We want our own ready-to-fly indoor FPV quad: a tiny ducted quadcopter with an HD camera, flown through goggles by hobby pilots in living rooms and garages. Plan on 50,000 a year. It belongs to the 80.8 mm class, measured motor to motor across the diagonal. It should fit inside a 120 mm square and stand no more than 55 mm high with its antenna, at under 60 g ready to fly. One cell, 3.8 V, 23 W in normal flying, 0.09 hours on a pack. For a second or two it should pull at least two and a half times its own weight. It will hit things, so it has to survive a 2 m fall onto a hard floor. The picture mustn't shake with the rotors, and pilots need to set the camera by hand anywhere from 12 to 30 degrees up.

Two things are fixed. The video unit is a 30 mm square board, 1 mm thick, with 3 mm holes on a 25.5 mm square. It needs 5 V and 5 W. Its camera is 13.4 x 12.4 mm and 16.5 mm long, and its stick antenna is 24 mm long with a 4.7 mm sleeve. The battery is the common 550 mAh high-voltage pack with a BT2.0 plug: 14 g, 68 mm long without the plug's nose, up to 16 mm wide, and anything from 5.8 to 6.5 mm thick depending on who made it. Pilots swap it every few minutes, so no tools for that.

We mould small plastic and rubber parts and populate our own circuit boards. Below 1 mm our presses fill only the free-flowing plastics, and nothing fills under 0.4 mm. Final assembly is by hand at benches, and I don't want any glue that has to cure.

---

## What 51 grams has to do

The bought items come first: four small motors at 2.84 g (11.4 g), the video unit with camera and antenna (8.9 g) and the pack (14 g) make 34.3 g. Everything else comes to 16.6 g, so the craft flies at 50.9 g.

- **Hover:** 0.0509 x 9.81 = 0.50 N, or 0.125 N per rotor.
- **Energy:** 3.8 V x 0.55 Ah = 2.09 Wh; at 23 W that lasts 0.091 h.
- **Fall:** 2 m gives 6.3 m/s and 1.0 J. If the plastic gives 5 mm, the stop is 6.3² / (2 x 0.005) ≈ 3,970 m/s², about 400 g. I judge the small parts by that.

## Fitting boards, pack and rotors into 80.8 mm

The diagonal puts the rotors 57.1 mm apart.

| Choice | Taken | Rejected, and why |
|---|---|---|
| Propeller | 45 mm | 50 mm: with the same duct section, the lips pass 1.95 mm from the board posts' axes, and the rubber there has a 2.25 mm radius. 40 mm: 45/40, so 12.5 % more ideal hover power |
| Board pattern | turned 45°, posts between the ducts | square to the craft: the holes fall 22.4 mm from the rotor axes, inside the ducts |
| Pack | in a belly tunnel | on the roof: 46 + 1 + 6.5 = 53.5 mm before anything holds it, with 14 g up high |
| Pack grip | sprung bridge | plain tunnel: room for a 6.5 mm pack leaves a 5.8 mm one 0.7 mm loose |
| Camera | floating on rubber | rigid: the rotors' 283 Hz goes straight into the picture |

The belly costs no height. A 6.5 mm pack ends at z = 7.7, below the propeller hubs at 9.3, a level the motors set anyway.

The control board is ours to shape. A full turned square on this hole pattern would reach 15.35 mm towards each rotor and catch the duct lips, which start at 14.4 mm. It becomes a cross with 12.4 mm arms.

## Rotors: torque and current

Each motor is a 1102 outrunner of 22,000 rpm/V on two ball bearings, with the propeller straight on its 1.5 mm shaft. I estimate 0.4 N at 31,000 rpm and 6 A, still to be tested.

| | Needed per motor | Available |
|---|---|---|
| Hover, about 17,000 rpm | 2.6 x (17/31)² = 0.78 mN·m | 2.1 mN·m rated |
| Full throttle | 6 A x 0.43 = 2.6 mN·m | 5 mN·m peak |

Four rotors at 6 A give 1.6 N, 3.2 times the weight. The plug is rated at 15 A, so the flight processor allows the whole craft 24 A for two seconds and then cuts back to 15 A. Whether the plug bears that surge is still to be asked of its maker. The video unit takes at least 5 / 3.8 = 1.3 A of the 24 A, which leaves the rotors about 3 times the weight.

The three blades have a 0.4 mm trailing edge and are 0.65 to 1.0 mm thick outside the root. Polycarbonate stops filling at 1.0 mm on our presses, so they are nylon. The tips clear the duct by about 1.2 mm, and the hubs end 0.6 mm below the lip.

## A frame that bends and a bridge that grips

The frame is one polypropylene moulding: four rings with 1.2 mm walls, six struts to each motor pad, and two webs between neighbouring rings. Polypropylene is the lightest candidate and bends before it cracks.

The pack tunnel is 16.2 x 6.7 mm. Its bridge is a 0.8 mm leaf, estimated at 14 N/mm, with a runner 5.5 mm above the straps. It presses with 4.2 N on a 5.8 mm pack (0.3 x 14) and 14 N on a 6.5 mm one. The bridge ends at y = ±5.5 and the straps start at ±7, so neither covers the other and the tool opens in a straight pull.

## Keeping rotor shake out of the picture

The camera snaps into a bracket, which hangs on four hollow silicone balls from a mount. Camera and bracket weigh about 3.4 g. At an estimated 0.5 N/mm per ball they bounce at √(4 x 500 / 0.0034) / 2π ≈ 120 Hz, well under 283 Hz. Nodding is estimated at 175 Hz, which isolates less.

The mount turns between the canopy's cheeks on two M2 thumb screws, as plain ones would ask the pilot for a hex key. Two fingertips that pinch the 6 mm head with 15 N give about 0.4 x 15 x 6 = 36 N·mm. A clamp of 10 N asks 0.2 x 10 x 2 = 4 N·mm, which leaves the rest for the thread's drag in the nylon, not yet measured. This drag can turn the mount along with a screw, so the pilot tightens both at once and the two drags cancel. A socket in the head takes the key that forms this thread at the bench. With 10 N of clamp each, friction holds 2 x 10 x 0.2 x 1.4 = 5.6 N·mm; the camera's own weight, some 3 mm off the axis, asks about 0.1 N·mm. A 400 g stop makes that some 40 N·mm, so a hard fall can turn the camera to a stop and the pilot sets it again. A finger on the mount meets lugs under the roof at 10° and 35°.

Both boards sit on silicone dampers, one set above the other on the frame's posts.

## Pieces, materials and what the tools ask

| Piece | Material | Process | What it asks of the shape |
|---|---|---|---|
| Frame | PP | injection moulding | straight pull, 0.6° draft |
| Canopy | PP | injection moulding, side actions | 1 mm shell; cheek holes lie across the pull |
| Propellers, two hands | PA6 | injection moulding | 0.4 mm edge |
| Damping mount | PA6 | injection moulding, two side pins | parts in the middle of its plate |
| Camera bracket | PA6 | injection moulding | plate open in front of the barbs, so no slide |
| Camera ball | silicone, 20 Shore A | compression moulding | neck stretches by half off the core |
| Board and video dampers | silicone | compression moulding | round, on a core pin |
| Control board | FR4 | etched, placed, soldered | 1 mm thick |

Bought: motors, video unit, pack, connectors, screws.

## Wires and power

Each motor's three wires run between two struts, then up through the control board, where they are soldered. Hover alone takes 0.78 / 0.43 = 1.8 A, and plugs small enough for this place are catalogued at 1 A; such an overload can melt them. A motor change therefore takes an iron, with the canopy and the video board off. The battery leads leave at the rear, with slack to draw the plug. A 5 V, 3 A converter feeds the video unit through a six-wire cable. The camera lead has a loop for tilting and for lifting the canopy. The antenna rises through the tail at 42°.

## Assembly and pack changes

1. Screw the motors on from below; their screws have a locking patch.
2. Lower the control board on its dampers, lead the motors' wires up through it and solder them from above.
3. Add the video board, its cable and the front screw.
4. Hang the camera in its mount and screw that into the canopy.
5. Lower the canopy and drive three long screws to a set depth, so that the rubber stays soft.
6. Press in the antenna, plug in its lead, and press on the propellers, the front ones turned so that their blades pass the thumb screws.
7. Slide the pack in from behind and plug it in.

With the antenna unplugged and drawn out, as it lies over the rear screw, three screws open the canopy. Nothing is glued at the bench.

## Check against the brief

| Target | Verdict |
|---|---|
| 80.8 mm diagonal | met |
| 120 mm square | met, 109.1 mm over the lips |
| 55 mm high | met, about 47.5 mm at the antenna's tip |
| Under 60 g | met, 50.9 g |
| 0.09 h at 23 W | 0.091 h on paper, using the whole pack with no reserve; to be tested. A reserve above 1 % misses it, so the draw must fall, unless the buyer counts to empty: still to be asked |
| 2.5 times its weight | about 3 estimated, for two seconds; to be tested |
| 2 m fall | missed while the pack and antenna give way; the camera's catch to be worked out, the rest to be tested |
| Steady picture | to be tested |
| Tilt 12 to 30°, set by hand | range met, 10 to 35°; by hand not shown until the thread's drag measures under 36 - 4 = 32 N·mm, or else the pilot holes must grow |
| Packs 5.8 to 6.5 mm thick, 16 mm wide | they fit, the widest with 0.2 mm to spare; the grip is to be tested, as the thickest leaves the bridge a small set, estimated at 0.05 mm |
| Pack change without tools | met, the thickest slides at 2 x 0.3 x 14 = 8.4 N |
| No curing glue | met |
| Fixed video unit | board holes, camera and antenna fit, and 5 V x 3 A = 15 W covers its 5 W; its cooling under the canopy is to be worked out |
| 50,000 a year | not shown; mould cavities and bench time are to be worked out |

Weak spots:

- Only friction holds the pack lengthwise. A 5.8 mm pack resists about 2 x 0.3 x 4.2 = 2.5 N, 18 times its weight, so a hard nose hit can shift it. The 2 m fall asks 0.014 x 3,970 = 56 N, so the frame needs a stop ahead of the pack and a finger latch behind it, both still to be worked out.
- The pack has no fuse; the keyed plug prevents reversal. A short after a crash could start a fire, so the plus lead needs a fuse at the plug that passes 24 A for two seconds; its voltage loss has to be worked out.
- The antenna's holder yields at an estimated 5 N on the tip. A fall on it asks up to 0.0509 x 3,970 = 202 N, so a silicone socket must let it fold and spring back; whether it also folds when the floor meets the tip end-on is to be tested.
- In the 2 m fall the camera would travel 6.3 / (2π x 120) = 8 mm on its balls, which are 2.8 mm long. Thrown backward it can pull them out, so the bracket needs a catch.
- No sleeve limits the squeeze on the dampers. The canopy screws bottom 0.5 mm past their set depth and the front one 1.2 mm past, so screw depth matters at the bench, which needs drivers with a depth stop.

Not yet in the model that follows:

- fuse: no release, nor any flight, without it
- pack stop and latch, antenna socket, and camera catch: release waits for them too

design.py (build123d, millimetres) builds the pieces and their assembly, and ends with product, the parts list, where each made piece names the folder of its shop programs. Its other words: bodies: what moves as one, the first standing still; joins: how the copies of a body hold; joints: a tree, each at 0 in the pose drawn; holds_by: the pair that keeps a setting, or hand, or load; stops: copies that meet at the end of a range; cables: drawn only; order: each copy with the way it comes from, and how far; show: about six seconds of the product at work; yearly: how many are made in a year; spec: the ratings, loads, sizes and flows of such a product; drives: what moves each axis; balances: it walks, flies, swims or balances. Part 1 of 2:

FILE: design.py
"""Single-cell ducted FPV quadcopter with an HD camera, 80.8 mm wheelbase. The nose points to +y."""
import math
from functools import cache

from build123d import *


ON_BASE = (Align.CENTER, Align.CENTER, Align.MIN)

# ---- Layout
WHEELBASE = 80.8
ARM = WHEELBASE / 2 / math.sqrt(2)  # each rotor axis from the middle, along x and y
STACK_SQUARE = 25.5  # whoop board pattern, turned 45 degrees
POST_AT = STACK_SQUARE / math.sqrt(2)
DRAFT = 0.6

# ---- Frame
DUCT_TOP, DUCT_WAIST, DUCT_BOTTOM = 15, 12, 9.4
LIP_R, LIP_H, MOUTH_R, THROAT_R, DUCT_WALL = 26, 0.8, 25, 23.6, 1.2
PAD_Z, PAD_T, PAD_R, PAD_HOLE = 0.5, 1.7, 5.9, 3.9
PAD_TOP = PAD_Z + PAD_T
STRUT_W, STRUT_ROUND, STRUT_LEVEL_TO = 1.65, 0.45, 9
STRUT_OUTSIDE = [(19.2, 1.25), (25.65, 8.4)]  # (r, z) where the bend up to the ring begins and ends
STRUT_INSIDE = [(18.6, 3), (23.55, 8.5)]
PAIR_AT, PAIR_OPEN = 298, 40  # the pair of struts that the front left motor's wires run between
NOTCH_R, BAY_R = 1.9, 2.5  # window corners at the pad
MOTOR_PCD, MOTOR_SCREW_HOLE = 6.6, 1.5  # whoop motor pattern: 3 x M1.4 on a 6.6 circle
OUTER_WEB_AT, OUTER_WEB_R, OUTER_WEB_T, OUTER_WEB_SPAN = 38.2, 11, 1.4, 78
INNER_WEB_AT, INNER_WEB_R, INNER_WEB_T, INNER_WEB_SPAN = 24.1, 14, 1.7, 46
WEB_BOTTOM = 9.8
EYE_AT, EYE_D, EYE_HOLE = 23.8, 3, 1.1
BOSS_D, BOSS_Z, BOSS_TOP, TIE_W = 6.2, 9.2, 10.2, 1.2
LIP_TIE_AT = POST_AT + 0.7  # clear of the sprung board
LIP_TIE = [(5.3, BOSS_Z), (6.8, WEB_BOTTOM), (6.8, DUCT_TOP), (4.2, DUCT_TOP), (4.1, DUCT_WAIST - 0.5), (3, BOSS_TOP)]  # (x, z)
POST_D, PILOT_D, ROOT_D, ROOT_H = 2.7, 1.15, 3.3, 1.6  # pilot for an M1.4 tapping screw; the root flares against a crash
PILOT_FLOOR = 9.8  # a turn under the tips of the canopy's screws, which reach through the posts and stiffen them
PACK_W, PACK_H, PACK_Z = 15.7, 6, 1.2
TUNNEL_W, TUNNEL_H, MOUTH_L, MOUTH_FLARE = 16.2, 6.7, 0.7, 0.25  # takes packs up to 16 x 6.5; every edge that a pack meets is bevelled
STRAP_FROM, STRAP_TO, STRAP_T, CRADLE_WALL = 7, 11.5, 1, 1.15
# The bridge is a leaf spring of 14 N/mm, drawn free. Its runner presses a pack of 5.8 to 6.5 onto the straps
BRIDGE_W, BRIDGE_T, RUNNER_W, PACK_GRIP = 11, 0.8, 1.6, 0.5
RAIL_Z, CRADLE_TOP, CRADLE_LEAN, KNEE_R = 5.4, PACK_Z + TUNNEL_H + BRIDGE_T, 0.09, 27.3

# ---- Propeller, 45 mm, three blades
PROP_D, BLADES, HUB_D, HUB_Z, HUB_H = 45, 3, 4.7, 9.3, 5.1
SHAFT_D, PROP_BORE = 1.5, 1.56
RIB_D, PROP_GRIP = 0.4, 0.09  # three ribs in the bore crush on the shaft: 0.04 tight at the least, and the hub is spared the hoop stress of a full fit
# radius, then y and z of the leading and of the trailing edge, and the greatest thickness; z from the hub's underside
BLADE = [(1.3, -1.3, 4.2, 1.2, 0.8, 1.2), (5, -4.1, 4.4, 1.6, 0.8, 1), (8, -5.6, 4.2, 1.7, 0.9, 0.8), (11, -6.2, 4, 2, 0.9, 0.75),
         (14, -5.8, 3.6, 2.6, 1, 0.7), (17, -4.4, 3.2, 3.3, 1.1, 0.7), (20, -2.4, 2.8, 4.1, 1.2, 0.65), (22.8, 0.1, 2.4, 4.9, 1.3, 0.65)]
CAMBER, THICKEST_AT = 0.05, 0.3  # as parts of the chord
TRAILING_EDGE = 0.4  # the thinnest land that fills, and that only in nylon

# ---- Motor: 1102 outrunner, nine teeth and twelve magnets; z from its mounting face
BELL_D, BELL_Z, BELL_TOP, BELL_WALL = 13.6, 1.9, 5.1, 0.45
CAP_TOP, CAP_RIM, CAP_T, PETAL_AT = HUB_Z - PAD_TOP, 5.6, 0.55, -8
BASE_T, TUBE_D, TUBE_TOP = 1.8, 4.7, 5.3
MOTOR_SCREW_L = 3.5  # ends flush in the base, 0.8 under the windings
STATOR_D, STACK_Z, STACK_H, TEETH, TOOTH_W, YOKE_D = 11, 3, 2, 9, 0.9, 5.7
COIL_FROM, COIL_TO, COIL_T = 2.85, 4.9, 0.4
MAGNETS, MAGNET_H, AIR_GAP = 12, 2.4, 0.12
BEARING_D, BEARING_H, BALL_D, BALL_PCD = 4, 1.2, 0.6, 2.75  # 681X, 1.5 x 4 x 1.2
COLLAR_D, COLLAR_H, SHAFT_BELOW = 3.3, 0.7, 1.2
LEAD_OUT, LEAD_Z, LEAD_PITCH, LEAD_D = 8.3, 0.8, 1.1, 0.8

# ---- Board stack
BOARD_Z, BOARD_T, BOARD_ARM, BOARD_TIP_R, BOARD_NOTCH_R, BOARD_HOLE = 12.4, 1, 12.4, 2.6, 3, 3.4
BOARD_TOP = BOARD_Z + BOARD_T
DAMPER_D, DAMPER_FLANGE = 4.5, BOARD_Z - BOSS_TOP
RUBBER_GRIP = 0.2  # waists and necks over their holes
DAMPER_H = 2 * DAMPER_FLANGE + BOARD_T
DAMPER_TOP = BOSS_TOP + DAMPER_H
SPIGOT_L, DAMPER_BORE, NOSE_D, NOSE_L = 0.8, 1.5, 3.4, 1.3  # a video damper's tapered nose leads it through its board, and its spigot centres it in the damper below
POST_TOP = DAMPER_TOP - SPIGOT_L
VIDEO_Z, VIDEO_SIDE, VIDEO_HOLE = DAMPER_TOP + DAMPER_FLANGE, 30, 3
FOOT_Z, FOOT_T, FOOT_D, FOOT_HOLE = DAMPER_TOP + DAMPER_H, 1.3, 5.6, 1.6
FOOT_TOP = FOOT_Z + FOOT_T
STACK_SCREW_L, CANOPY_SCREW_L = 10, 12
MOTOR_PADS_AT, MOTOR_PITCH, MOTOR_PAD_HOLE = (12.3, 4.25), 1.25, 0.5  # the motors' leads go through the board, bared, and are soldered on top
VIDEO_SOCKET, VIDEO_PLUG, VIDEO_PITCH = (8, 4.25, 2.9), (6.8, 4.3, 1.9), 1  # JST SH, 6 pins
VIDEO_KEY = (0.3, 0.6)  # a rib high on each side of the plug
VIDEO_OUT_AT, VIDEO_IN_AT = (-0.7, -10.6), (-14.3, 5.4)  # socket mouths: on the control board, and along the video board's edges
PLUG_OUT, PLUG_GRIP = 1, 0.04
LEAD_PADS, PACK_LEAD_D = [(-3.9, -10.3), (-3.9, -7.6)], 1.5  # minus, plus
AERIAL_PAD = (4.9, 14.2)  # receiver's wire aerial
COAX_AT, CAMERA_PORT_AT = (0, -13), (-0.5, 3)  # along the video board's edges
CHIP, CHIP_PITCH = (0.6, 0.3, 0.3), (1.1, 0.8)  # the video board's small parts
CHIP_FIELDS = [((-6.8, 10.6), 4, 5), ((-5.4, 5.4), 4, 4), ((-4.6, -8.2), 4, 7), ((-4.6, -13.6), 3, 2), ((2.3, -9.6), 1, 4)]  # middle, columns, rows
TEST_PADS = [(-10.2, 10.9), (-9.9, 14.3), (-9.9, -14.3)]
COAX_SOCKET, CONTACT_GRIP = (2, 1.25), 0.01

# ---- Pack and its BT2.0 plug
PACK_FRONT, CAP_FRONT, CAP_REAR = 36.4, -22.3, -31.6  # fitted, ready to fly
PLUG_NOSE, PLUG_HEAD = (5.7, 5.8, 3.2), (7.1, 4.1, 6.4)
KEY_W, KEY_H, KEY_L, KEY_CHAMFER, KEY_PLAY = 4.6, 2.2, 4, 0.7, 0.06  # BT2.0: the pack's nose has two bevelled corners, and enters the plug one way up only
POLE_PITCH, POLE_D, POLE_SUNK, SOCKET_D, CAP_WALL = 2.2, 1, 0.8, 1.5, 0.8  # the poles lie back in the plug, and touch nothing until the key has entered
PACK_MIDDLE = PACK_Z + PACK_H / 2
PACK_LEAD_Z = 8.2

# ---- Canopy
CANOPY_WALL, CANOPY_WIDEST = 1, 8
# z, front y, rear y, half width, fullness of the front and of the rear
CANOPY = [(19, 21.7, -17.6, 11.95, 2.5, 2.5), (23, 21.1, -16.5, 11.85, 2.55, 2.6), (27, 20.1, -15.2, 11.75, 2.6, 2.7), (31, 18.9, -13.7, 11.65, 2.7, 2.9),
          (35, 17.6, -11.6, 11.45, 2.8, 3.1), (38.5, 16.5, -9, 11.1, 2.9, 3.2), (41.3, 15.5, -5.9, 10.5, 3, 3.2), (43.3, 14.4, -2.5, 9.3, 3, 3.1),
          (44.6, 13.1, 0.8, 7.3, 2.9, 2.8), (45.3, 11.6, 3.7, 4.6, 2.5, 2.4), (45.6, 9.4, 6.6, 1.5, 2, 2)]
# edges on the right side: the hem from the chin back, and the flank's opening from the leg to the tail
HEM = [(-1.5, 21.5, 19.8), (1.5, 21.4, 20.2), (3.6, 21, 21), (5.7, 20.2, 22.4), (7.4, 18.9, 24.7), (8.9, 17.3, 27), (10.4, 14.8, 27.9), (11.6, 11.4, 27.2), (11.8, 8, 27.6), (11.7, 3.5, 28.2)]
ARCH = [(11.8, 5, 24), (11.6, 4.9, 31), (11.4, 4.1, 35), (11, 2, 38.2), (10.3, -0.6, 39.9), (9.3, -4.2, 39.4), (8, -8, 36.8), (6.9, -10.4, 34.3), (5.7, -12.6, 31.2), (4.5, -14.8, 26.4), (3.3, -16.7, 20.8)]
WINDOW_W, WINDOW_H, WINDOW_R, WINDOW_AT, WINDOW_LEAN = 10.8, 17.8, (2.2, 4), (17.5, 34.3), 18
ROOF_VENT_AT, ROOF_VENT = (3.2, 5.1), (2.3, 9.5, 0.9)
BROW_W, BROW_FRONT, BROW_REAR, BROW_RISE = 12.6, 13.7, 4.5, 2  # a raised panel that grows out of the roof at this angle
SHOULDER_VENT = [(7.5, 0.4), (8.9, 0.4), (9.2, 7.4), (7.8, 8.1)]
CHEEK_VENT = [(11.5, 37.4), (7.3, 38.3), (4.2, 41.1), (8.6, 40.5)]  # (y, z)
TAIL_GAP = [(1.9, -19), (1.9, -16), (2.4, -13), (5.2, -4.9)]
# x, rear y, front y, underside at rear and front, top at rear and front
LEG = [(10.9, 5.1, 12.2, 28.6, 27.1, 34, 28.3), (12.3, 5.6, 10.5, 26.8, 25.8, 30.2, 27.1), (13.6, 5.9, 9.2, 24.7, 24.5, 27.2, 25.9), (15, 4.2, 7.8, 22.5, 23.3, 24.1, 24.7),
       (16.4, 1.2, 6.1, 21.3, 22.1, 22.5, 23.5), (18, 0.6, 4.2, 21.1, 21.4, 22.2, 22.7), (19.4, 0.4, 2.3, 21.1, 21.1, 22.2, 22.2)]
LEG_ROUND = 0.35
CHEEK_IN, CHEEK_OUT, TILT_HOLE, TILT_SEAT = 10.2, 11.2, 2.2, 3.8
# The antenna lies in a trough, under a hood at its lower end and on a saddle between the tail's struts; it is pressed home against a shoulder
CHEEKS_TO, TROUGH_TO, HOLDER_WALL, TROUGH_T, HOLDER_GRIP = 2.8, 9, 1, 1.3, 0.2  # the first two along the antenna
HANGER_T, HANGER_LEAN, SADDLE_FRONT = 1.5, 0.14, -10.6
HANGER_REAR = TAIL_GAP[-1][1] - 0.02 - HANGER_LEAN

# ---- Camera: x across, y up, z back along its axis, from the tilt axis
PIVOT_Y, PIVOT_Z, TILT, TILT_RANGE = 9.6, 32.2, 20, (10, 35)
CAMERA_W, CAMERA_H, CAMERA_L, LENS_AHEAD = 13.4, 12.4, 16.5, 7.3
HOOD_W, HOOD_L, HOOD_R, BARREL_D, BEZEL_L, LENS_D, RING_D = 10, 3.5, 2.8, 9, 0.6, 4.6, 5.6
PLATE_T, BALL_AT, EAR_WALL = 0.9, (4.6, 8.9), 0.9  # mount and bracket
# Hollow balls of 20 Shore A, 0.5 N/mm each: the camera bounces at 120 Hz and nods at 175, below the rotors' 280 in a hover
BELLY_D, BELLY_L, BALL_WALL, BALL_BORE = 4, 2.8, 0.5, 2
BALL_HOLE, KNOB_D, KNOB_L, TAIL_D, TAIL_L = 1.5, 2.3, 1, 1.1, 2  # the shut end is drawn through the mount by its tail
EAR_HOLE, EAR_SLOT, BRIM_D, BRIM_T = BALL_BORE + 2 * BALL_WALL - RUBBER_GRIP, 1.9, 3.7, 0.6  # the open end folds flat, and slips sideways into the bracket
SLEEVE_L, SLEEVE_WALL, CAMERA_GRIP = 2.8, 0.8, 0.04
SLEEVE_RIB_W, SLEEVE_RIB_GRIP, SLEEVE_RIB_RAMP = 0.8, 0.3, 1  # four ribs spring the sleeve open, and keep the camera from rattling when the nylon has swollen
HOOK_W, HOOK_SLIT, BARB = 3.6, 1, 0.4  # two hooks catch behind the camera
TRUNNION_D, TRUNNION_FROM, TRUNNION_HOLE = 4, 5.9, 1.6
TILT_SCREW_L = 5
TILT_NECK, TILT_HEAD_D, TILT_HEAD_T = 1, 6, 2.5  # the neck holds the knurled head clear of the cheek and the leg
RIM_SIDE, RIM_H = 14.4, 2.2  # stiffens the mount
FINGER_W, FINGER_T, FINGER_TOP, FINGER_FACE, LUG_T = 3.4, 1.8, 11.2, 1.25, 0.8  # meets a lug under the roof at each end of the tilt
BRACKET_AT = PLATE_T / 2 + BELLY_L
SHOULDER_AT = BRACKET_AT + PLATE_T
HOOK_AT = CAMERA_L - LENS_AHEAD - BRACKET_AT + 0.1
HOOK_INSIDE = [(CAMERA_W / 2 + 0.03, 0), (CAMERA_W / 2 - 0.03, HOOK_AT)]  # (x, z)

# ---- Video antenna
ANTENNA_TIP, ANTENNA_RISE, ANTENNA_L = (-22, 46.6), 42, 24
SLEEVE_D, WHIP_D, WHIP_L = 4.7, 2.7, 9.5


def polar(r, angle):
    return r * math.cos(math.radians(angle)), r * math.sin(math.radians(angle))


def both_sides(half):
    """A closed outline from the points of its right half, bottom to top."""
    return [*half, *[(-x, y) for x, y in reversed(half)]]


def tilted(angle, up=0, back=0):
    """(y, z) of a point of the camera when it looks up by this angle."""
    c, s = polar(1, angle)
    return PIVOT_Y - back * c - up * s, PIVOT_Z - back * s + up * c


# ================================================================ Frame
@cache
def duct_room():
    """The room inside one duct, down to its struts and motor pad."""
    with BuildPart() as room:
        with BuildSketch(Plane.XZ):
            with BuildLine():
                Polyline((MOUTH_R, DUCT_TOP), (MOUTH_R, DUCT_TOP + 1), (0, DUCT_TOP + 1), (0, PAD_TOP), (STRUT_LEVEL_TO, PAD_TOP))
                rise = TangentArc((STRUT_LEVEL_TO, PAD_TOP), STRUT_INSIDE[0], tangent=(1, 0))
                bend = TangentArc(rise @ 1, STRUT_INSIDE[1], tangent=rise % 1)
                throat = Line(bend @ 1, (THROAT_R + 0.15, DUCT_WAIST))
                TangentArc(throat @ 1, (MOUTH_R, DUCT_TOP), tangent=throat % 1)
            make_face()
        revolve(axis=Axis.Z)
    return room.part


def strut_window(opening, corner):
    """The window between two struts that open by this angle, along +x."""
    half = math.radians(opening / 2)
    apex = STRUT_W / 2 / math.sin(half)
    near, far = [(x, (x - apex) * math.tan(half)) for x in (PAD_R, LIP_R + 2)]
    nose = [(apex, 0)] if opening == PAIR_OPEN else [near, (near[0], -near[1])]
    with BuildSketch() as window:
        Polygon(*nose, (far[0], -far[1]), far, align=None)
        fillet(window.vertices().group_by(Axis.X)[0], corner)
    return window.sketch


@cache
def duct():
    """The front left duct about its own axis: ring, six struts and the motor pad."""
    with BuildPart() as part:
        with BuildSketch(Plane.XZ):  # a bowl, of which the windows leave pad and struts
            with BuildLine():
                rise = TangentArc((STRUT_LEVEL_TO, PAD_Z), STRUT_OUTSIDE[0], tangent=(1, 0))
                bend = TangentArc(rise @ 1, STRUT_OUTSIDE[1], tangent=rise % 1)
                top = bend @ 1 + (bend % 1) * (DUCT_TOP - LIP_H / 2 - STRUT_OUTSIDE[1][1])
                Polyline(bend @ 1, top, (0, top.Y), (0, PAD_Z), rise @ 0)
            make_face()
        revolve(axis=Axis.Z)
        with BuildSketch():
            with PolarLocations(0, 3, PAIR_AT):
                add(strut_window(PAIR_OPEN, NOTCH_R))
            with PolarLocations(0, 3, PAIR_AT + 60):
                add(strut_window(120 - PAIR_OPEN, BAY_R))
        extrude(amount=DUCT_TOP, taper=DRAFT, mode=Mode.SUBTRACT)
        underside = part.faces().sort_by(Axis.Z)[0]
        fillet([edge for edge in underside.edges() if edge.center().length < STRUT_LEVEL_TO - 0.3], STRUT_ROUND)
        with BuildSketch(Plane.XZ):  # the ring, with its flared lip
            with BuildLine():
                Polyline((LIP_R, DUCT_TOP - LIP_H), (LIP_R, DUCT_TOP), (THROAT_R - 1, DUCT_TOP), (THROAT_R - 1, DUCT_BOTTOM), (THROAT_R + DUCT_WALL, DUCT_BOTTOM))
                wall = Line((THROAT_R + DUCT_WALL, DUCT_BOTTOM), (THROAT_R + DUCT_WALL + 0.15, DUCT_WAIST))
                TangentArc(wall @ 1, (LIP_R, DUCT_TOP - LIP_H), tangent=wall % 1)
            make_face()
        revolve(axis=Axis.Z)
        add(duct_room(), mode=Mode.SUBTRACT)
        Cylinder(PAD_HOLE / 2, 2 * DUCT_BOTTOM, mode=Mode.SUBTRACT)  # frees the motor's shaft collar
        with PolarLocations(MOTOR_PCD / 2, 3, PAIR_AT + 60):
            Cylinder(MOTOR_SCREW_HOLE / 2, 2 * DUCT_BOTTOM, mode=Mode.SUBTRACT)
    return part.part


def web(at, radius, thick, span):
    """A web that bows in between the two front ducts."""
    lean = (DUCT_TOP - WEB_BOTTOM) * math.tan(math.radians(DRAFT))
    end = Plane(origin=(0, at + radius, 0), x_dir=polar(1, -90 - span / 2), z_dir=polar(1, -180 - span / 2))
    with BuildPart() as part:
        with BuildSketch(end):
            with Locations((radius, 0)):
                Polygon(*both_sides([(thick / 2 - lean, WEB_BOTTOM), (thick / 2, DUCT_TOP)]), align=None)
        revolve(axis=Axis(end.origin, (0, 0, 1)), revolution_arc=span)
    return part.part


@cache
def bay():
    """What lies between the two front ducts: two webs, an eyelet, and a board post on its boss."""
    with BuildPart() as part:
        with BuildSketch(Plane.XZ.offset(-LIP_TIE_AT)):  # ties from the boss up to the lip of each duct
            Polygon(*both_sides(LIP_TIE), align=None)
        extrude(amount=TIE_W, both=True)
        with BuildSketch(Plane.XY.offset(DUCT_TOP)):
            with Locations((0, LIP_TIE_AT)):
                Rectangle(POST_AT, TIE_W + 0.1)
        extrude(amount=BOSS_Z - DUCT_TOP, taper=DRAFT, mode=Mode.INTERSECT)
        add(web(OUTER_WEB_AT, OUTER_WEB_R, OUTER_WEB_T, OUTER_WEB_SPAN))
        add(web(INNER_WEB_AT, INNER_WEB_R, INNER_WEB_T, INNER_WEB_SPAN))
        with BuildSketch(Plane.XY.offset(DUCT_TOP)):
            with Locations((0, EYE_AT)):
                Circle(EYE_D / 2)
        extrude(amount=BOSS_Z - DUCT_TOP, taper=DRAFT)
        with BuildSketch(Plane.XY.offset(BOSS_Z)):
            with Locations((0, POST_AT)):
                Circle(BOSS_D / 2)
            with Locations((0, (POST_AT + EYE_AT) / 2)):
                Rectangle(TIE_W, EYE_AT - POST_AT)
        extrude(amount=BOSS_TOP - BOSS_Z)
        with BuildSketch(Plane.YZ):  # the tie runs up the eyelet
            with Locations((EYE_AT - EYE_D / 2, 0)):
                Polygon((-0.3, BOSS_TOP), (0.5, BOSS_TOP), (0.5, DUCT_TOP), (-0.03, DUCT_TOP), align=None)
        extrude(amount=TIE_W / 2, both=True)
        with BuildSketch(Plane.XY.offset(BOSS_TOP)):
            with Locations((0, POST_AT)):
                Circle(POST_D / 2)
        extrude(amount=POST_TOP - BOSS_TOP, taper=DRAFT)
        with Locations((0, POST_AT, BOSS_TOP)):
            Cone(ROOT_D / 2, POST_D / 2 - 0.05, ROOT_H, align=ON_BASE)
        with Locations((0, POST_AT, PILOT_FLOOR)):
            Cone(PILOT_D / 2 - 0.06, PILOT_D / 2, POST_TOP - PILOT_FLOOR, align=ON_BASE, mode=Mode.SUBTRACT)
        with Locations((0, POST_AT, POST_TOP - 0.3)):  # leads the screw in
            Cone(PILOT_D / 2 - 0.05, DAMPER_BORE / 2 + 0.05, 0.3, align=ON_BASE, mode=Mode.SUBTRACT)
        with Locations((0, EYE_AT, BOSS_Z)):
            Cone(EYE_HOLE / 2 + 0.06, EYE_HOLE / 2, DUCT_TOP - BOSS_Z, align=ON_BASE, mode=Mode.SUBTRACT)
        with Locations((-ARM, ARM, BOSS_Z), (ARM, ARM, BOSS_Z)):  # all ends in the middle of the duct walls
            Cone(THROAT_R + DUCT_WALL / 2, MOUTH_R + 0.3, DUCT_TOP - BOSS_Z, align=ON_BASE, mode=Mode.SUBTRACT)
    return part.part


@cache
def pack_tunnel():
    """The room between the cradle's walls, from its middle out past the front strap. Its floor falls away at both edges of the strap, and its walls flare at the mouth."""
    with BuildPart() as tunnel:
        for y, flare, drop in ((0, 0, 1), (STRAP_FROM, 0, 1), (STRAP_FROM + MOUTH_L, 0, 0), (STRAP_TO - MOUTH_L, 0, 0), (STRAP_TO, 1, 1), (STRAP_TO + 2, 1, 1)):
            with BuildSketch(Plane.XZ.offset(-y)) as section:
                half = TUNNEL_W / 2 + flare * MOUTH_FLARE
                Polygon(*both_sides([(half, PACK_Z - drop * MOUTH_FLARE), (half + CRADLE_LEAN, CRADLE_TOP)]), align=None)
                fillet(section.vertices().group_by(Axis.Y)[0], 0.5)
        loft(ruled=True)
    return tunnel.part


@cache
def cradle():
    """Two straps under the pack, a rail on each side, a bridge over it, and knees out to the innermost struts."""
    outside, knee_at, ceiling = TUNNEL_W / 2 + CRADLE_WALL, PAIR_AT + PAIR_OPEN / 2, PACK_Z + TUNNEL_H
    with BuildPart() as knees:
        with BuildSketch(Plane(origin=(-ARM, ARM, 0), x_dir=polar(1, knee_at), z_dir=polar(1, knee_at - 90))):
            lip = DUCT_TOP - LIP_H / 2
            Polygon((22.4, 3.9), (KNEE_R - 0.1, 3.4), (KNEE_R, CRADLE_TOP), (LIP_R + 0.2, DUCT_WAIST - 1), (LIP_R + 0.08, lip), (MOUTH_R + 0.3, lip), (THROAT_R + 0.5, CRADLE_TOP), align=None)
        extrude(amount=STRUT_W, both=True)
        with BuildSketch(Plane(origin=(-ARM, ARM, DUCT_TOP), x_dir=polar(1, knee_at), z_dir=(0, 0, 1))):
            Rectangle(3 * KNEE_R, STRUT_W)
        extrude(amount=-DUCT_TOP, taper=DRAFT, mode=Mode.INTERSECT)
        mirror(about=Plane.YZ)
        mirror(about=Plane.XZ)
    with BuildPart() as part:
        with BuildSketch(Plane.XY.offset(CRADLE_TOP)):
            with GridLocations(1, STRAP_FROM + STRAP_TO, 1, 2):
                Rectangle(2 * outside, STRAP_TO - STRAP_FROM)
        extrude(amount=PACK_Z - STRAP_T - CRADLE_TOP, taper=DRAFT)
        fillet(part.edges().filter_by(Axis.Y).group_by(Axis.Z)[0], CRADLE_WALL)
        with BuildSketch(Plane.XZ):
            Polygon(*both_sides([(outside - 0.2, RAIL_Z), (outside - 0.15, CRADLE_TOP)]), align=None)
        extrude(amount=STRAP_FROM + 0.2, both=True)
        add(knees.part)
        add([pack_tunnel(), pack_tunnel().mirror(Plane.XZ)], mode=Mode.SUBTRACT)
        with BuildSketch(Plane.YZ):  # the bridge, bevelled under both edges
            flat, edge = BRIDGE_W / 2 - MOUTH_L, BRIDGE_W / 2
            Polygon(*both_sides([(flat, ceiling), (edge, ceiling + MOUTH_FLARE), (edge, CRADLE_TOP)]), align=None)
        extrude(amount=outside - CRADLE_WALL / 2, both=True)
        with BuildSketch(Plane.YZ):  # its runner, which ramps both ways
            with BuildLine():
                ends = [(way * (BRIDGE_W / 2 - 0.1), ceiling + MOUTH_FLARE + 0.05) for way in (-1, 1)]
                ThreePointArc(ends[0], (0, PACK_Z + PACK_H - PACK_GRIP), ends[1])
                Line(*ends)
            make_face()
        extrude(amount=RUNNER_W / 2, both=True)
    return part.part


@cache
def make_frame():
    left = Pos(-ARM, ARM) * duct()
    right = left.mirror(Plane.YZ)
    with BuildPart() as frame:
        add(left.fuse(right, left.mirror(Plane.XZ), right.mirror(Plane.XZ), *PolarLocations(0, 4) * bay(), cradle()))
    return frame.part


# ================================================================ Propellers
def mean_line(row, along):
    """The point (y, z) of a blade section's mean line at this part of its chord."""
    _, y0, z0, y1, z1, _ = row
    return y0 + (y1 - y0) * along, z0 + (z1 - z0) * along + 4 * CAMBER * (y1 - y0) * along * (1 - along)


def aerofoil(row):
    """Points round a blade section, from the trailing edge over the back and the round nose to the trailing edge again."""
    _, y0, z0, y1, z1, thick = row
    upright = thick * math.hypot(y1 - y0, z1 - z0) / (y1 - y0)
    for k in range(-10, 11):
        along = (k / 10) ** 2
        off = (along - THICKEST_AT) / (THICKEST_AT if along < THICKEST_AT else 1 - THICKEST_AT)
        depth = upright * math.sqrt(1 - off ** 2) if off < 0 else upright - (upright - TRAILING_EDGE) * off ** 4
        y, z = mean_line(row, along)
        yield y, z - math.copysign(depth / 2, k)


@cache
def make_propeller_cw():
    with BuildPart() as blade:
        for row in BLADE:
            with BuildSketch(Plane.YZ.offset(row[0])):
                with BuildLine():
                    skin = Edge.make_spline([Vector(point) for point in aerofoil(row)], parameters=list(range(21)))
                    add(skin)
                    Line(skin @ 1, skin @ 0)
                make_face()
        loft()
        Cylinder(PROP_D / 2, 4 * HUB_H, mode=Mode.INTERSECT)
        Cylinder(HUB_D / 2 - 0.3, 4 * HUB_H, mode=Mode.SUBTRACT)
    with BuildPart() as propeller:
        Cylinder(HUB_D / 2, HUB_H, align=ON_BASE)
        fillet(propeller.edges().group_by(Axis.Z)[-1], 0.3)
        with PolarLocations(0, BLADES):
            add(blade.part)
        with BuildSketch():  # for the 1.5 mm motor shaft
            Circle(PROP_BORE / 2)
            with PolarLocations((SHAFT_D - PROP_GRIP + RIB_D) / 2, BLADES):
                Circle(RIB_D / 2, mode=Mode.SUBTRACT)
        extrude(amount=HUB_H, mode=Mode.SUBTRACT)
        Cone(PROP_BORE / 2 + 0.3, PROP_BORE / 2 - 0.1, 0.4, align=ON_BASE, mode=Mode.SUBTRACT)
    return propeller.part


@cache
def make_propeller_ccw():
    with BuildPart() as propeller:
        mirror(make_propeller_cw(), about=Plane.XZ)
    return propeller.part


# ================================================================ Canopy
def canopy_section(row, inset):
    """The outline of the canopy at one height, or of the room that lies this far inside it."""
    z, front, rear, half, full_front, full_rear = row
    (z0, front0, rear0, half0, *_), top = CANOPY[0], CANOPY[-1][0]
    middle, points = (front0 + rear0) / 2, []
    for k in range(8, 32):
        c, s = polar(1, 15 * k)
        full, reach = (full_front, front - CANOPY_WIDEST) if c > 0 else (full_rear, CANOPY_WIDEST - rear)
        out = (abs(s) ** full + abs(c) ** full) ** (-1 / full)
        x, y = half * s * out, CANOPY_WIDEST + reach * c * out
        points.append((x * (1 - inset / half0), middle + (y - middle) * (1 - inset / (front0 - middle)), z0 + (z - z0) * (1 - inset / (top - z0))))
    return Face(Wire([Edge.make_spline(points, periodic=True, parameters=list(range(25)))]))


@cache
def canopy_body(inset=0):
    with BuildPart() as body:
        loft([canopy_section(row, inset) for row in CANOPY])
    return body.part


def below_edge(edge, apex, way):
    """All that lies under an edge of the canopy, fanning out from a point inside, so that the cut stands square to the wall."""
    apex, way = Vector(apex), Vector(way).normalized()

    def outline(depth):
        def cast(point):
            return apex + (Vector(point) - apex) * (depth / (Vector(point) - apex).dot(way))
        floor = [cast((*point[:2], DUCT_TOP)) for point in (edge[-1], edge[0])]
        rim = Edge.make_spline([cast(point) for point in edge], parameters=[0, *[sum(math.dist(*pair) for pair in zip(edge, edge[1:k + 1])) / 10 for k in range(1, len(edge))]])
        return Face(Wire([rim, *Wire.make_polygon([rim @ 1, *floor, rim @ 0], close=False).edges()]))

    with BuildPart() as fan:
        loft([outline(2), outline(24)], ruled=True)
    return fan.part


def leg_section(row):
    x, y0, y1, under0, under1, top0, top1 = row
    with BuildSketch(Plane.YZ.offset(x)) as section:
        Polygon((y0, under0), (y1, under1), (y1 - 0.08, top1), (y0 + 0.08, top0), align=None)
        fillet(section.vertices().sort_by(Axis.X)[1:3], LEG_ROUND)
    return section.sketch


@cache
def canopy_window():
    with BuildPart() as window:
        with BuildSketch(Plane(origin=(0, *WINDOW_AT), x_dir=(-1, 0, 0), z_dir=(0, *polar(1, WINDOW_LEAN)))) as outline:
            Rectangle(WINDOW_W, WINDOW_H)
            fillet(outline.vertices().group_by(Axis.Y)[-1], WINDOW_R[0])
            fillet(outline.vertices().group_by(Axis.Y)[0], WINDOW_R[1])
        extrude(amount=3.5, both=True)
    return window.part


@cache
def tail_gap():
    with BuildPart() as gap:
        with BuildSketch(Plane.XY.offset(FOOT_TOP)) as outline:
            Polygon(*both_sides(TAIL_GAP), align=None)
            fillet(outline.vertices().group_by(Axis.Y)[-1], 1.2)
        extrude(amount=CANOPY[-1][0] - FOOT_TOP)
    return gap.part


@cache
def cheek_openings():
    """The vent, and the tilt screw's hole and seat, in the right cheek."""
    with BuildPart() as openings:
        with BuildSketch(Plane.YZ.offset(CHEEK_IN - 2)) as vent:
            with BuildLine():
                ThreePointArc(*CHEEK_VENT[:3])
                ThreePointArc(*CHEEK_VENT[2:], CHEEK_VENT[0])
            make_face()
            fillet(vent.vertices(), 0.45)
            with Locations((PIVOT_Y, PIVOT_Z)):
                Circle(TILT_HOLE / 2)
        extrude(amount=6)
        with BuildSketch(Plane.YZ.offset(CHEEK_OUT)):
            with Locations((PIVOT_Y, PIVOT_Z)):
                Circle(TILT_SEAT / 2)
        extrude(amount=CHEEK_IN + 4 - CHEEK_OUT)
    return openings.part


def canopy_room():
    """The inside of the canopy, flat at the cheeks, with the two lugs that end the tilt left standing."""
    lugs = [(1, TILT_RANGE[0], tilted(TILT_RANGE[0], FINGER_TOP - 1.5 * FINGER_FACE, -FINGER_T / 2)), (-1, DRAFT, tilted(TILT_RANGE[1], FINGER_TOP - FINGER_FACE, FINGER_T / 2))]
    with BuildPart() as room:
        add(canopy_body(CANOPY_WALL))
        with BuildSketch(Plane.XY.offset(PIVOT_Z - 3)):
            with Locations((CHEEK_IN + 1.03, PIVOT_Y), (-CHEEK_IN - 1.03, PIVOT_Y)):
                Rectangle(2, TRUNNION_D + 1)
        extrude(amount=12, taper=-DRAFT, mode=Mode.SUBTRACT)
        for way, lean, (y, z) in lugs:
            for rise in (0, 6):
                face, draft = y - way * rise * math.tan(math.radians(lean)), rise * math.tan(math.radians(DRAFT))
                with BuildSketch(Plane.XY.offset(z + rise)):
                    Polygon(*both_sides([(FINGER_W / 2 + draft, at) for at in sorted((face, y + way * (LUG_T + draft)))]), align=None)
            loft(mode=Mode.SUBTRACT)
            with BuildSketch(Plane.YZ):  # a gusset behind the lug
                Polygon((y + way * LUG_T / 2, z + 0.1), (y + way * (LUG_T / 2 + 6), z + 6), (y + way * LUG_T / 2, z + 6), align=None)
            extrude(amount=LUG_T / 2, both=True, mode=Mode.SUBTRACT)
    return room.part


def brow():
    with BuildPart() as panel:
        with BuildSketch(Plane.XY.offset(WINDOW_AT[1] + WINDOW_H / 3)):
            with Locations((0, BROW_FRONT)):
                RectangleRounded(BROW_W, BROW_FRONT, 1, align=(Align.CENTER, Align.MAX))
        extrude(amount=10)
        add(canopy_body().rotate(Axis((0, BROW_REAR, CANOPY[-1][0]), (1, 0, 0)), BROW_RISE), mode=Mode.INTERSECT)
    return panel.part


def antenna_plane(along=0):
    """Square to the antenna, this far from its lower end."""
    way = Vector(0, *polar(1, 180 - ANTENNA_RISE))
    return Plane(origin=Vector(0, *ANTENNA_TIP) - way * (ANTENNA_L - along), x_dir=(1, 0, 0), z_dir=way)


def antenna_holder():
    """A hood on a hanger under the front edge of the tail gap, and a trough that runs from it to a saddle between the tail's struts."""
    bore, low, top = (SLEEVE_D - HOLDER_GRIP) / 2, antenna_plane().origin.Z + 1.6, CANOPY[-1][0]
    outside, floor = bore + HOLDER_WALL, -bore - TROUGH_T

    def bed(half):
        with BuildSketch(antenna_plane()) as section:
            Polygon(*both_sides([(half + 0.05, floor), (half, -bore / 2)]), align=None)
        return section.sketch

    with BuildPart() as under_hood:  # open downward; what it leaves of the trough's end is the shoulder
        with BuildSketch(antenna_plane()):
            Polygon(*both_sides([(bore + 0.15, 2 * floor), (bore + 0.01, bore)]), align=None)
        extrude(amount=TROUGH_TO, both=True)
        split(bisect_by=Plane(origin=(0, HANGER_REAR, 0), z_dir=(0, 1, 0)))
    with BuildPart() as saddle:
        extrude(bed(2 * bore), amount=TROUGH_TO)
        split(bisect_by=Plane(origin=(0, SADDLE_FRONT, low), z_dir=(0, *polar(1, 180 + DRAFT))))
    with BuildPart() as holder:
        with BuildSketch(antenna_plane(CHEEKS_TO)):  # the cheeks of the hood
            Polygon(*both_sides([(outside - 0.1, floor), (outside, outside)]), align=None)
        extrude(amount=-CHEEKS_TO - HOLDER_WALL)
        split(bisect_by=Plane(origin=(0, HANGER_REAR + HANGER_T - 0.05, 0), z_dir=(0, -1, 0)))
        for z, spread in ((low, 0), (top, HANGER_LEAN)):
            with BuildSketch(Plane.XY.offset(z)):
                with Locations((0, HANGER_REAR + HANGER_T / 2 + spread)):
                    Rectangle(2 * (outside + spread) + 0.1, HANGER_T)
        loft()
        extrude(bed(bore), amount=TROUGH_TO)
        add(saddle.part)
        add(canopy_body(0.15), mode=Mode.INTERSECT)
        with BuildSketch(antenna_plane()):
            Circle(bore)
            Rectangle(2 * bore, bore, align=(Align.CENTER, Align.MIN))
        extrude(amount=TROUGH_TO, mode=Mode.SUBTRACT)
        add(under_hood.part, mode=Mode.SUBTRACT)
    return holder.part


@cache
def flank_cuts():
    """What is cut away under the hem and the arch, on both sides."""
    hem, arch = below_edge(HEM, (0, 8, 24), (1, 1, 0)), below_edge(ARCH, (0, 2, 28), (1, -1, 0))
    return hem, hem.mirror(Plane.YZ), arch, arch.mirror(Plane.YZ)


@cache
def make_canopy():
    feet = PolarLocations(POST_AT, 3, 180, 270).locations
    with BuildPart() as leg:
        loft([leg_section(row) for row in LEG])
    with BuildPart() as canopy:
        add([canopy_body(), brow()])
        add(canopy_room(), mode=Mode.SUBTRACT)
        for cut in (*flank_cuts(), canopy_window(), tail_gap()):
            add(cut, mode=Mode.SUBTRACT)
        with Locations((0, -POST_AT, FOOT_Z + 0.2)):  # the tail ends in its foot
            Box(4 * FOOT_D, 2 * FOOT_D, FOOT_D, align=(Align.CENTER, Align.CENTER, Align.MAX), mode=Mode.SUBTRACT)
        with BuildSketch(Plane.XY.offset(40)) as vents:
            Polygon(*SHOULDER_VENT, align=None)
            fillet(vents.vertices(), 0.5)
            with Locations(ROOF_VENT_AT):
                RectangleRounded(*ROOF_VENT)
            mirror(about=Plane.YZ)
        extrude(amount=10, mode=Mode.SUBTRACT)
        add([leg.part, leg.part.mirror(Plane.YZ), antenna_holder()])
        with BuildSketch(Plane.XY.offset(FOOT_Z)):  # the rear foot widens to the two struts of the tail
            with Locations((0, -POST_AT)):
                Polygon(*both_sides([(FOOT_D / 2 - 0.1, -0.4), (FOOT_D / 2 + 0.35, 2.1)]), align=None)
        extrude(amount=FOOT_T - 0.05)
        with Locations((0, 0, FOOT_Z)), Locations(*feet):
            Cylinder(FOOT_D / 2, FOOT_T, align=ON_BASE)
            Cylinder(FOOT_HOLE / 2, 4 * FOOT_T, mode=Mode.SUBTRACT)
        with Locations((0, 0, FOOT_TOP)), Locations(*feet):  # seats for the screw heads
            Cone(1.85, 1.95, 2.5, align=ON_BASE, mode=Mode.SUBTRACT)
        add([cheek_openings(), cheek_openings().mirror(Plane.YZ)], mode=Mode.SUBTRACT)
    return canopy.part


# ================================================================ Camera suspension
def ball_places():
    return GridLocations(2 * BALL_AT[0], 2 * BALL_AT[1], 2, 2)


def eared_frame(width, height, hole):
    """A plate round the camera with an ear and a hole for each of the four balls."""
    with BuildSketch() as plate:
        RectangleRounded(width, height, 1.6)
        with GridLocations(2 * BALL_AT[0], 1, 2, 1):
            SlotCenterToCenter(2 * BALL_AT[1], hole + 2 * EAR_WALL, rotation=90)
        with ball_places():
            Circle(hole / 2, mode=Mode.SUBTRACT)
    return plate.sketch


@cache
def make_damping_mount():
    with BuildPart() as mount:
        extrude(eared_frame(CAMERA_W + 3, CAMERA_H + 3.6, BALL_HOLE), amount=PLATE_T / 2, both=True)
        with BuildSketch():
            RectangleRounded(RIM_SIDE, RIM_SIDE, HOOD_R + 1.1)
        extrude(amount=-PLATE_T / 2 - RIM_H)
        with BuildSketch():  # the lens hood passes
            RectangleRounded(2 * TRUNNION_FROM, CAMERA_H + 0.2, HOOD_R)
        extrude(amount=2 * RIM_H, both=True, mode=Mode.SUBTRACT)
        with BuildSketch(Plane.YZ):  # the finger; its bevel stands upright at full tilt
            root, half = CAMERA_H / 2 + 0.1, FINGER_T / 2
            tip = half - FINGER_FACE * math.tan(math.radians(TILT_RANGE[1]))
            Polygon((root, -half), (FINGER_TOP, -half), (FINGER_TOP, tip), (FINGER_TOP - FINGER_FACE, half), (root, half), align=None)
        extrude(amount=FINGER_W / 2, both=True)
        with Locations(Plane.YZ.offset(TRUNNION_FROM), Plane.ZY.offset(TRUNNION_FROM)):
            Cylinder(TRUNNION_D / 2, CHEEK_IN - TRUNNION_FROM, align=ON_BASE)
            Cylinder(TRUNNION_HOLE / 2, CHEEK_IN - TRUNNION_FROM, align=ON_BASE, mode=Mode.SUBTRACT)  # pilot for M2
        chamfer([edge for edge in mount.edges().filter_by(GeomType.CIRCLE) if abs(edge.arc_center.X) > CHEEK_IN - 0.1], 0.2)
    return mount.part


def camera_hook():
    tip, back, top = CAMERA_W / 2 - BARB, CAMERA_W / 2 + SLEEVE_WALL, HOOK_AT + 1.3
    with BuildPart() as hook:
        with BuildSketch(Plane.XZ):
            Polygon(*HOOK_INSIDE, (tip, HOOK_AT), (tip, HOOK_AT + 0.3), (tip + 0.55, top), (back - 0.08, top), (back, PLATE_T), (back, 0), align=None)
        extrude(amount=HOOK_W, both=True)
        with BuildSketch():
            Rectangle(4 * back, HOOK_W)
        extrude(amount=top, taper=DRAFT, mode=Mode.INTERSECT)
    return hook.part


@cache
def make_camera_bracket():
    width, height = CAMERA_W + 2 * SLEEVE_WALL, CAMERA_H + 2 * SLEEVE_WALL
    with BuildPart() as bracket:
        with BuildSketch():
            add(eared_frame(width, height, EAR_HOLE))
            for turn in (0, 180):  # a slot that widens outward opens each ear
                with Locations(Rot(0, 0, turn)), Locations((-BALL_AT[0], BALL_AT[1]), BALL_AT):
                    Polygon(*both_sides([(EAR_SLOT / 2, 0), (EAR_SLOT / 2, EAR_HOLE / 2), (EAR_SLOT / 2 + 0.6, EAR_HOLE / 2 + EAR_WALL)]), align=None, mode=Mode.SUBTRACT)
        extrude(amount=PLATE_T)
        with BuildSketch(Plane.XY.offset(PLATE_T)):
            RectangleRounded(width, height, 1.6)
            RectangleRounded(CAMERA_W - CAMERA_GRIP, CAMERA_H - CAMERA_GRIP, 0.8, mode=Mode.SUBTRACT)
        extrude(amount=SLEEVE_L)
        chamfer(bracket.faces().sort_by(Axis.Z)[-1].inner_wires()[0].edges(), 0.2)
        with BuildSketch(*[Plane.YZ.offset(side * BALL_AT[0]) for side in (-1, 1)]):  # a rib under each ear, which ramps up from the mouth
            crest, wall, mouth = (CAMERA_H - SLEEVE_RIB_GRIP) / 2, CAMERA_H / 2, PLATE_T + SLEEVE_L - 0.2
            Polygon((wall, PLATE_T), (wall, mouth), (crest, mouth - SLEEVE_RIB_RAMP), (crest, PLATE_T), align=None)
            mirror(about=Plane.YZ)
        extrude(amount=SLEEVE_RIB_W / 2, both=True)
        with BuildSketch():  # the lens passes, and the camera's shoulder seats round it
            RectangleRounded(HOOD_W + 0.6, CAMERA_H - CAMERA_GRIP, HOOD_R - 0.6)
            Rectangle(2 * HOOK_INSIDE[0][0], HOOK_W + 2 * HOOK_SLIT)
        extrude(amount=PLATE_T, mode=Mode.SUBTRACT)
        with Locations((0, 0, PLATE_T)):
            Box(2 * width, HOOK_W + 2 * HOOK_SLIT, SLEEVE_L, align=ON_BASE, mode=Mode.SUBTRACT)
        add([camera_hook(), camera_hook().mirror(Plane.YZ)])
    return bracket.part


def ball_belly(wall=0):
    """A flattened ball, or the room that lies this far inside it."""
    with BuildPart() as belly:
        with BuildSketch(Plane.XZ):
            with Locations((0, BRIM_T + PLATE_T + BELLY_L / 2)):
                Ellipse(BELLY_D / 2 - wall, BELLY_L / 2 - 0.1 - wall)
            split(bisect_by=Plane.YZ)
        revolve(axis=Axis.Z)
    return belly.part


@cache
def make_camera_ball():  # its open end lies at z = 0
    neck, waist, seat = (EAR_HOLE + RUBBER_GRIP) / 2, (BALL_HOLE + RUBBER_GRIP) / 2, KNOB_D / 2 - 0.1
    low = BRIM_T + PLATE_T
    middle, high = low + BELLY_L / 2, low + BELLY_L
    knob = high + PLATE_T
    with BuildPart() as ball:
        with BuildSketch(Plane.XZ):
            Polygon((0, 0), (BRIM_D / 2, 0), (BRIM_D / 2, BRIM_T), (neck, BRIM_T), (neck, low), (neck + 0.15, low), (neck + 0.15, middle), (seat, middle), (seat, high),
                    (waist, high), (waist, knob), (KNOB_D / 2, knob), (KNOB_D / 2, knob + 0.3), (TAIL_D / 2, knob + KNOB_L), (TAIL_D / 2, knob + KNOB_L + TAIL_L), (0, knob + KNOB_L + TAIL_L), align=None)
        revolve(axis=Axis.Z)
        add(ball_belly())
        add(ball_belly(BALL_WALL), mode=Mode.SUBTRACT)
        Cylinder(BALL_BORE / 2, middle, align=ON_BASE, mode=Mode.SUBTRACT)
    return ball.part


# ================================================================ Board stack
def damper(hole):
    with BuildPart() as part:
        Cylinder(DAMPER_D / 2, DAMPER_H, align=ON_BASE)
        fillet(part.edges().filter_by(GeomType.CIRCLE), 0.5)
        with BuildSketch(Plane.XY.offset(DAMPER_FLANGE)):  # the groove that takes the board
            Circle(DAMPER_D)
            Circle((hole + RUBBER_GRIP) / 2, mode=Mode.SUBTRACT)
        extrude(amount=BOARD_T, mode=Mode.SUBTRACT)
    return part.part


@cache
def make_board_damper():
    with BuildPart() as part:
        add(damper(BOARD_HOLE))
        Cylinder((POST_D - RUBBER_GRIP) / 2, DAMPER_H, align=ON_BASE, mode=Mode.SUBTRACT)
        Cone(ROOT_D / 2, (POST_D - RUBBER_GRIP) / 2, ROOT_H, align=ON_BASE, mode=Mode.SUBTRACT)  # for the post's root
    return part.part


@cache
def make_video_damper():
    with BuildPart() as part:
        add(damper(VIDEO_HOLE))
        split(bisect_by=Plane.XY.offset(DAMPER_FLANGE))
        with BuildSketch(Plane.XZ):  # nose and spigot
            Polygon((0, -SPIGOT_L), (POST_D / 2 - 0.15, -SPIGOT_L), (POST_D / 2, 0), (NOSE_D / 2, 0), (DAMPER_D / 2, NOSE_L), (DAMPER_D / 2, DAMPER_FLANGE), (0, DAMPER_FLANGE), align=None)
        revolve(axis=Axis.Z)
        Cylinder(DAMPER_BORE / 2, 2 * DAMPER_H, mode=Mode.SUBTRACT)
    return part.part


@cache
def make_control_board():
    side = STACK_SQUARE + 2 * BOARD_TIP_R
    with BuildPart() as board:
        with BuildSketch() as outline:
            Rectangle(2 * side, BOARD_ARM)
            Rectangle(BOARD_ARM, 2 * side)
            fillet(outline.vertices().sort_by_distance((0, 0))[:4], BOARD_NOTCH_R)
            RectangleRounded(side, side, BOARD_TIP_R, rotation=45, mode=Mode.INTERSECT)
            fillet([v for v in outline.vertices() if abs(abs(v.X) + abs(v.Y) - side / math.sqrt(2)) < 0.01 and min(abs(v.X), abs(v.Y)) > BOARD_TIP_R], BOARD_NOTCH_R)
            with PolarLocations(POST_AT, 4):
                Circle(BOARD_HOLE / 2, mode=Mode.SUBTRACT)
            with GridLocations(2 * MOTOR_PADS_AT[0], 2 * MOTOR_PADS_AT[1], 2, 2), GridLocations(MOTOR_PITCH, 1, 3, 1):
                Circle(MOTOR_PAD_HOLE / 2, mode=Mode.SUBTRACT)
        extrude(amount=BOARD_T)
    return board.part


@cache
def make_video_socket():
    """Its mouth lies at y = 0 and opens to -y."""
    with BuildPart() as socket:
        Box(*VIDEO_SOCKET, align=(Align.CENTER, Align.MIN, Align.MIN))
        with Locations((0, -PLUG_OUT, VIDEO_SOCKET[2] / 2)):
            Box(VIDEO_PLUG[0] - PLUG_GRIP, *VIDEO_PLUG[1:], align=(Align.CENTER, Align.MIN, Align.CENTER), mode=Mode.SUBTRACT)
            Box(VIDEO_PLUG[0] + 2 * VIDEO_KEY[0] + 0.05, VIDEO_PLUG[1], VIDEO_KEY[1] + 0.05, align=(Align.CENTER, Align.MIN, Align.MIN), mode=Mode.SUBTRACT)  # keyways
        with Locations((0, VIDEO_SOCKET[1], 0)), GridLocations(VIDEO_PITCH, 1, 6, 1):  # each contact's slot and solder tail
            Box(0.3, 0.6, VIDEO_SOCKET[2] - 0.5, align=ON_BASE, mode=Mode.SUBTRACT)
            Box(0.3, 1.4, 0.2, align=ON_BASE)
    return socket.part


@cache
def make_video_plug():
    with BuildPart() as plug:
        with Locations((0, -PLUG_OUT, VIDEO_SOCKET[2] / 2)):
            Box(*VIDEO_PLUG, align=(Align.CENTER, Align.MIN, Align.CENTER))
            Box(VIDEO_PLUG[0] + 2 * VIDEO_KEY[0], VIDEO_PLUG[1], VIDEO_KEY[1], align=(Align.CENTER, Align.MIN, Align.MIN))  # keys
            Box(VIDEO_SOCKET[0], PLUG_OUT, VIDEO_SOCKET[2] - 0.3, align=(Align.CENTER, Align.MIN, Align.CENTER))  # finger grip
    return plug.part


# ================================================================ Video unit, bought
@cache
def make_video_board():
    with BuildPart() as board:
        with BuildSketch():
            RectangleRounded(VIDEO_SIDE, VIDEO_SIDE, (VIDEO_SIDE - STACK_SQUARE) / 2)
            with GridLocations(STACK_SQUARE, STACK_SQUARE, 2, 2):
                Circle(VIDEO_HOLE / 2, mode=Mode.SUBTRACT)
        extrude(amount=BOARD_T)
        for middle, columns, rows in CHIP_FIELDS:  # resistors and capacitors
            with Locations((*middle, BOARD_T)), GridLocations(*CHIP_PITCH, columns, rows):
                Box(*CHIP, align=ON_BASE)
        with Locations((0, 0, BOARD_T)), Locations(*TEST_PADS):
            Cylinder(0.45, 0.05, align=ON_BASE)
        with Locations((6.5, 7, BOARD_T)):  # memory
            Box(8, 8, 0.9, align=ON_BASE)
        with Locations(Location((*CAMERA_PORT_AT, BOARD_T), -45)):  # the camera lead's port
            Box(2.4, 5, 1.5, align=ON_BASE)
        with Locations((*COAX_AT, BOARD_T)):  # U.FL socket
            Cylinder(COAX_SOCKET[0] / 2, COAX_SOCKET[1], align=ON_BASE)
    return board.part


def shield(width, length, height):
    with BuildPart() as can:
        with BuildSketch():
            RectangleRounded(width, length, 0.7)
        extrude(amount=height)
        fillet(can.edges().group_by(Axis.Z)[-1], 0.3)
    return can.part


@cache
def make_radio_shield():
    return shield(6.5, 12, 1.8)


@cache
def make_supply_shield():
    return shield(7, 7.8, 1.8)


@cache
def make_processor_shield():  # it lies ahead of the control board's video socket, which has 1.5 of room over it
    return shield(15, 15, 1)


@cache
def make_antenna_plug():
    """U.FL."""
    with BuildPart() as plug:
        Cylinder(1.5, 1.9, align=ON_BASE)
        fillet(plug.edges().group_by(Axis.Z)[-1], 0.3)
        with Locations((0, 1.2, 1.1)):
            Box(1.3, 2.4, 1.2)
        with Locations((0, 0, 1)):  # the cap's folded tabs
            Box(3.4, 1.2, 1)
        Cylinder((COAX_SOCKET[0] - CONTACT_GRIP) / 2, COAX_SOCKET[1], align=ON_BASE, mode=Mode.SUBTRACT)
    return plug.part


@cache
def make_antenna():
    with BuildPart() as antenna:
        with BuildSketch(Plane.XZ) as section:
            step = ANTENNA_L - WHIP_L
            Polygon((0, 0), (SLEEVE_D / 2, 0), (SLEEVE_D / 2, step - 1.8), (WHIP_D / 2, step), (WHIP_D / 2, ANTENNA_L), (0, ANTENNA_L), align=None)
            fillet([v for v in section.vertices() if 0 < v.Y < ANTENNA_L], 1.5)
            fillet([v for v in section.vertices() if v.X > 0 and v.Y in (0, ANTENNA_L)], 0.4)
        revolve(axis=Axis.Z)
    return antenna.part


@cache
def make_camera():
    with BuildPart() as camera:
        with BuildSketch(Plane.XY.offset(SHOULDER_AT)):
            RectangleRounded(CAMERA_W, CAMERA_H, 0.8)
        extrude(amount=CAMERA_L - LENS_AHEAD - SHOULDER_AT)
        with Locations((0, 0, HOOD_L - LENS_AHEAD)):
            Cylinder(BARREL_D / 2, SHOULDER_AT + LENS_AHEAD - HOOD_L, align=ON_BASE)
        with BuildSketch(Plane.XY.offset(BEZEL_L - LENS_AHEAD)):
            RectangleRounded(HOOD_W, CAMERA_H - 0.2, HOOD_R)
        extrude(amount=HOOD_L - BEZEL_L)
        chamfer(camera.edges().group_by(Axis.Z)[0], 0.3)
        with Locations((0, 0, -LENS_AHEAD)):  # a round bezel stands out of the hood, and the lens lies in its shallow funnel
            Cylinder(BARREL_D / 2 - 0.1, BEZEL_L, align=ON_BASE)
            Cone(BARREL_D / 2 - 0.4, RING_D / 2, 0.6, align=ON_BASE, mode=Mode.SUBTRACT)
            Cylinder(RING_D / 2, 1.4, align=ON_BASE, mode=Mode.SUBTRACT)
    return camera.part


@cache
def make_lens_ring():
    with BuildPart() as ring:
        with BuildSketch(Plane.XY.offset(0.4 - LENS_AHEAD)):
            Circle(RING_D / 2)
            Circle(LENS_D / 2, mode=Mode.SUBTRACT)
        extrude(amount=1)
    return ring.part


@cache
def make_lens():
    with BuildPart() as lens:
        with BuildSketch(Plane.XZ.shift_origin((0, 0, -LENS_AHEAD))):
            with BuildLine():
                Polyline((LENS_D / 2, 0.7), (LENS_D / 2, 1.4), (0, 1.4), (0, 0))
                TangentArc((0, 0), (LENS_D / 2, 0.7), tangent=(1, 0))
            make_face()
        revolve(axis=Axis.Z)
    return lens.part


# ================================================================ Motor, bought; its leads leave along +x
@cache
def make_motor_base():
    with BuildPart() as base:
        with BuildSketch():
            Circle(MOTOR_PCD / 2)
            with PolarLocations(MOTOR_PCD / 2, 3, 60):
                Circle(1.5)
                Circle(0.7, mode=Mode.SUBTRACT)  # M1.4
        extrude(amount=BASE_T)
        Cylinder(TUBE_D / 2, TUBE_TOP, align=ON_BASE)
        Cylinder(BEARING_D / 2 - 0.4, TUBE_TOP, align=ON_BASE, mode=Mode.SUBTRACT)
        with Locations((0, 0, 0), (0, 0, TUBE_TOP - BEARING_H)):
            Cylinder(BEARING_D / 2, BEARING_H, align=ON_BASE, mode=Mode.SUBTRACT)
    return base.part


@cache
def make_lead_sleeve():
    with BuildPart() as sleeve:
        with BuildSketch(Plane.YZ.offset(MOTOR_PCD / 2)):
            with Locations((0, LEAD_Z)):
                RectangleRounded(3 * LEAD_PITCH + 0.4, 1.4, 0.5)
        extrude(amount=LEAD_OUT - MOTOR_PCD / 2)
    return sleeve.part


@cache
def make_stator():
    with BuildPart() as stator:
        with BuildSketch(Plane.XY.offset(STACK_Z)):
            Circle(STATOR_D / 2)
            Circle(STATOR_D / 2 - 0.4, mode=Mode.SUBTRACT)
            with PolarLocations(STATOR_D / 2, TEETH, 180 / TEETH):  # slot openings
                Rectangle(2, 0.8, mode=Mode.SUBTRACT)
            with PolarLocations(0, TEETH):
                Rectangle(STATOR_D / 2 - 0.2, TOOTH_W, align=(Align.MIN, Align.CENTER))
            Circle(YOKE_D / 2)
            Circle(TUBE_D / 2, mode=Mode.SUBTRACT)
        extrude(amount=STACK_H)
    return stator.part


@cache
def make_windings():
    with BuildPart() as coil:
        with BuildSketch(Plane.YZ.offset(COIL_FROM)):
            with Locations((0, STACK_Z + STACK_H / 2)):
                RectangleRounded(TOOTH_W + 2 * COIL_T, STACK_H + 2 * COIL_T, COIL_T + 0.1)
                Rectangle(TOOTH_W, STACK_H, mode=Mode.SUBTRACT)
        extrude(amount=COIL_TO - COIL_FROM)
    with BuildPart() as windings:
        with PolarLocations(0, TEETH):
            add(coil.part)
        with BuildSketch(Plane.XY.offset(STACK_Z - COIL_T)):  # the links between the coils
            Circle(COIL_FROM + 0.3)
            Circle(TUBE_D / 2 + 0.1, mode=Mode.SUBTRACT)
        extrude(amount=COIL_T - 0.1)
    return windings.part


@cache
def make_bearing_outer():  # one piece with its balls
    with BuildPart() as ring:
        with BuildSketch():
            Circle(BEARING_D / 2)
            Circle(BALL_PCD / 2 + 0.2, mode=Mode.SUBTRACT)
        extrude(amount=BEARING_H)
        with Locations((0, 0, BEARING_H / 2)), PolarLocations(BALL_PCD / 2, 6):
            Sphere(BALL_D / 2)
    return ring.part


@cache
def make_bearing_inner():
    with BuildPart() as ring:
        with BuildSketch():
            Circle(BALL_PCD / 2 - 0.2)
            Circle(SHAFT_D / 2, mode=Mode.SUBTRACT)
        extrude(amount=BEARING_H)
        with Locations((0, 0, BEARING_H / 2)):
            Torus(BALL_PCD / 2, BALL_D / 2 + 0.01, mode=Mode.SUBTRACT)
    return ring.part


@cache
def make_motor_shaft():
    with BuildPart() as shaft:
        with Locations((0, 0, -SHAFT_BELOW)):
            Cylinder(SHAFT_D / 2, SHAFT_BELOW + CAP_TOP + HUB_H - 0.2, align=ON_BASE)
        chamfer(shaft.edges().filter_by(GeomType.CIRCLE), 0.15)
    return shaft.part


@cache
def make_shaft_collar():
    with BuildPart() as collar:
        with BuildSketch(Plane.XZ):
            Polygon((SHAFT_D / 2, -COLLAR_H), (COLLAR_D / 2, -COLLAR_H), (COLLAR_D / 2, -0.2), (1.1, -0.2), (1.1, 0), (SHAFT_D / 2, 0), align=None)
        revolve(axis=Axis.Z)
    return collar.part


@cache
def make_rotor_ring():
    with BuildPart() as ring:
        with BuildSketch(Plane.XY.offset(BELL_Z)):
            Circle(BELL_D / 2)
            Circle(BELL_D / 2 - BELL_WALL, mode=Mode.SUBTRACT)
        extrude(amount=BELL_TOP - BELL_Z)
        chamfer(ring.edges().group_by(Axis.Z)[0].sort_by(SortBy.RADIUS)[-1], 0.15)
    return ring.part
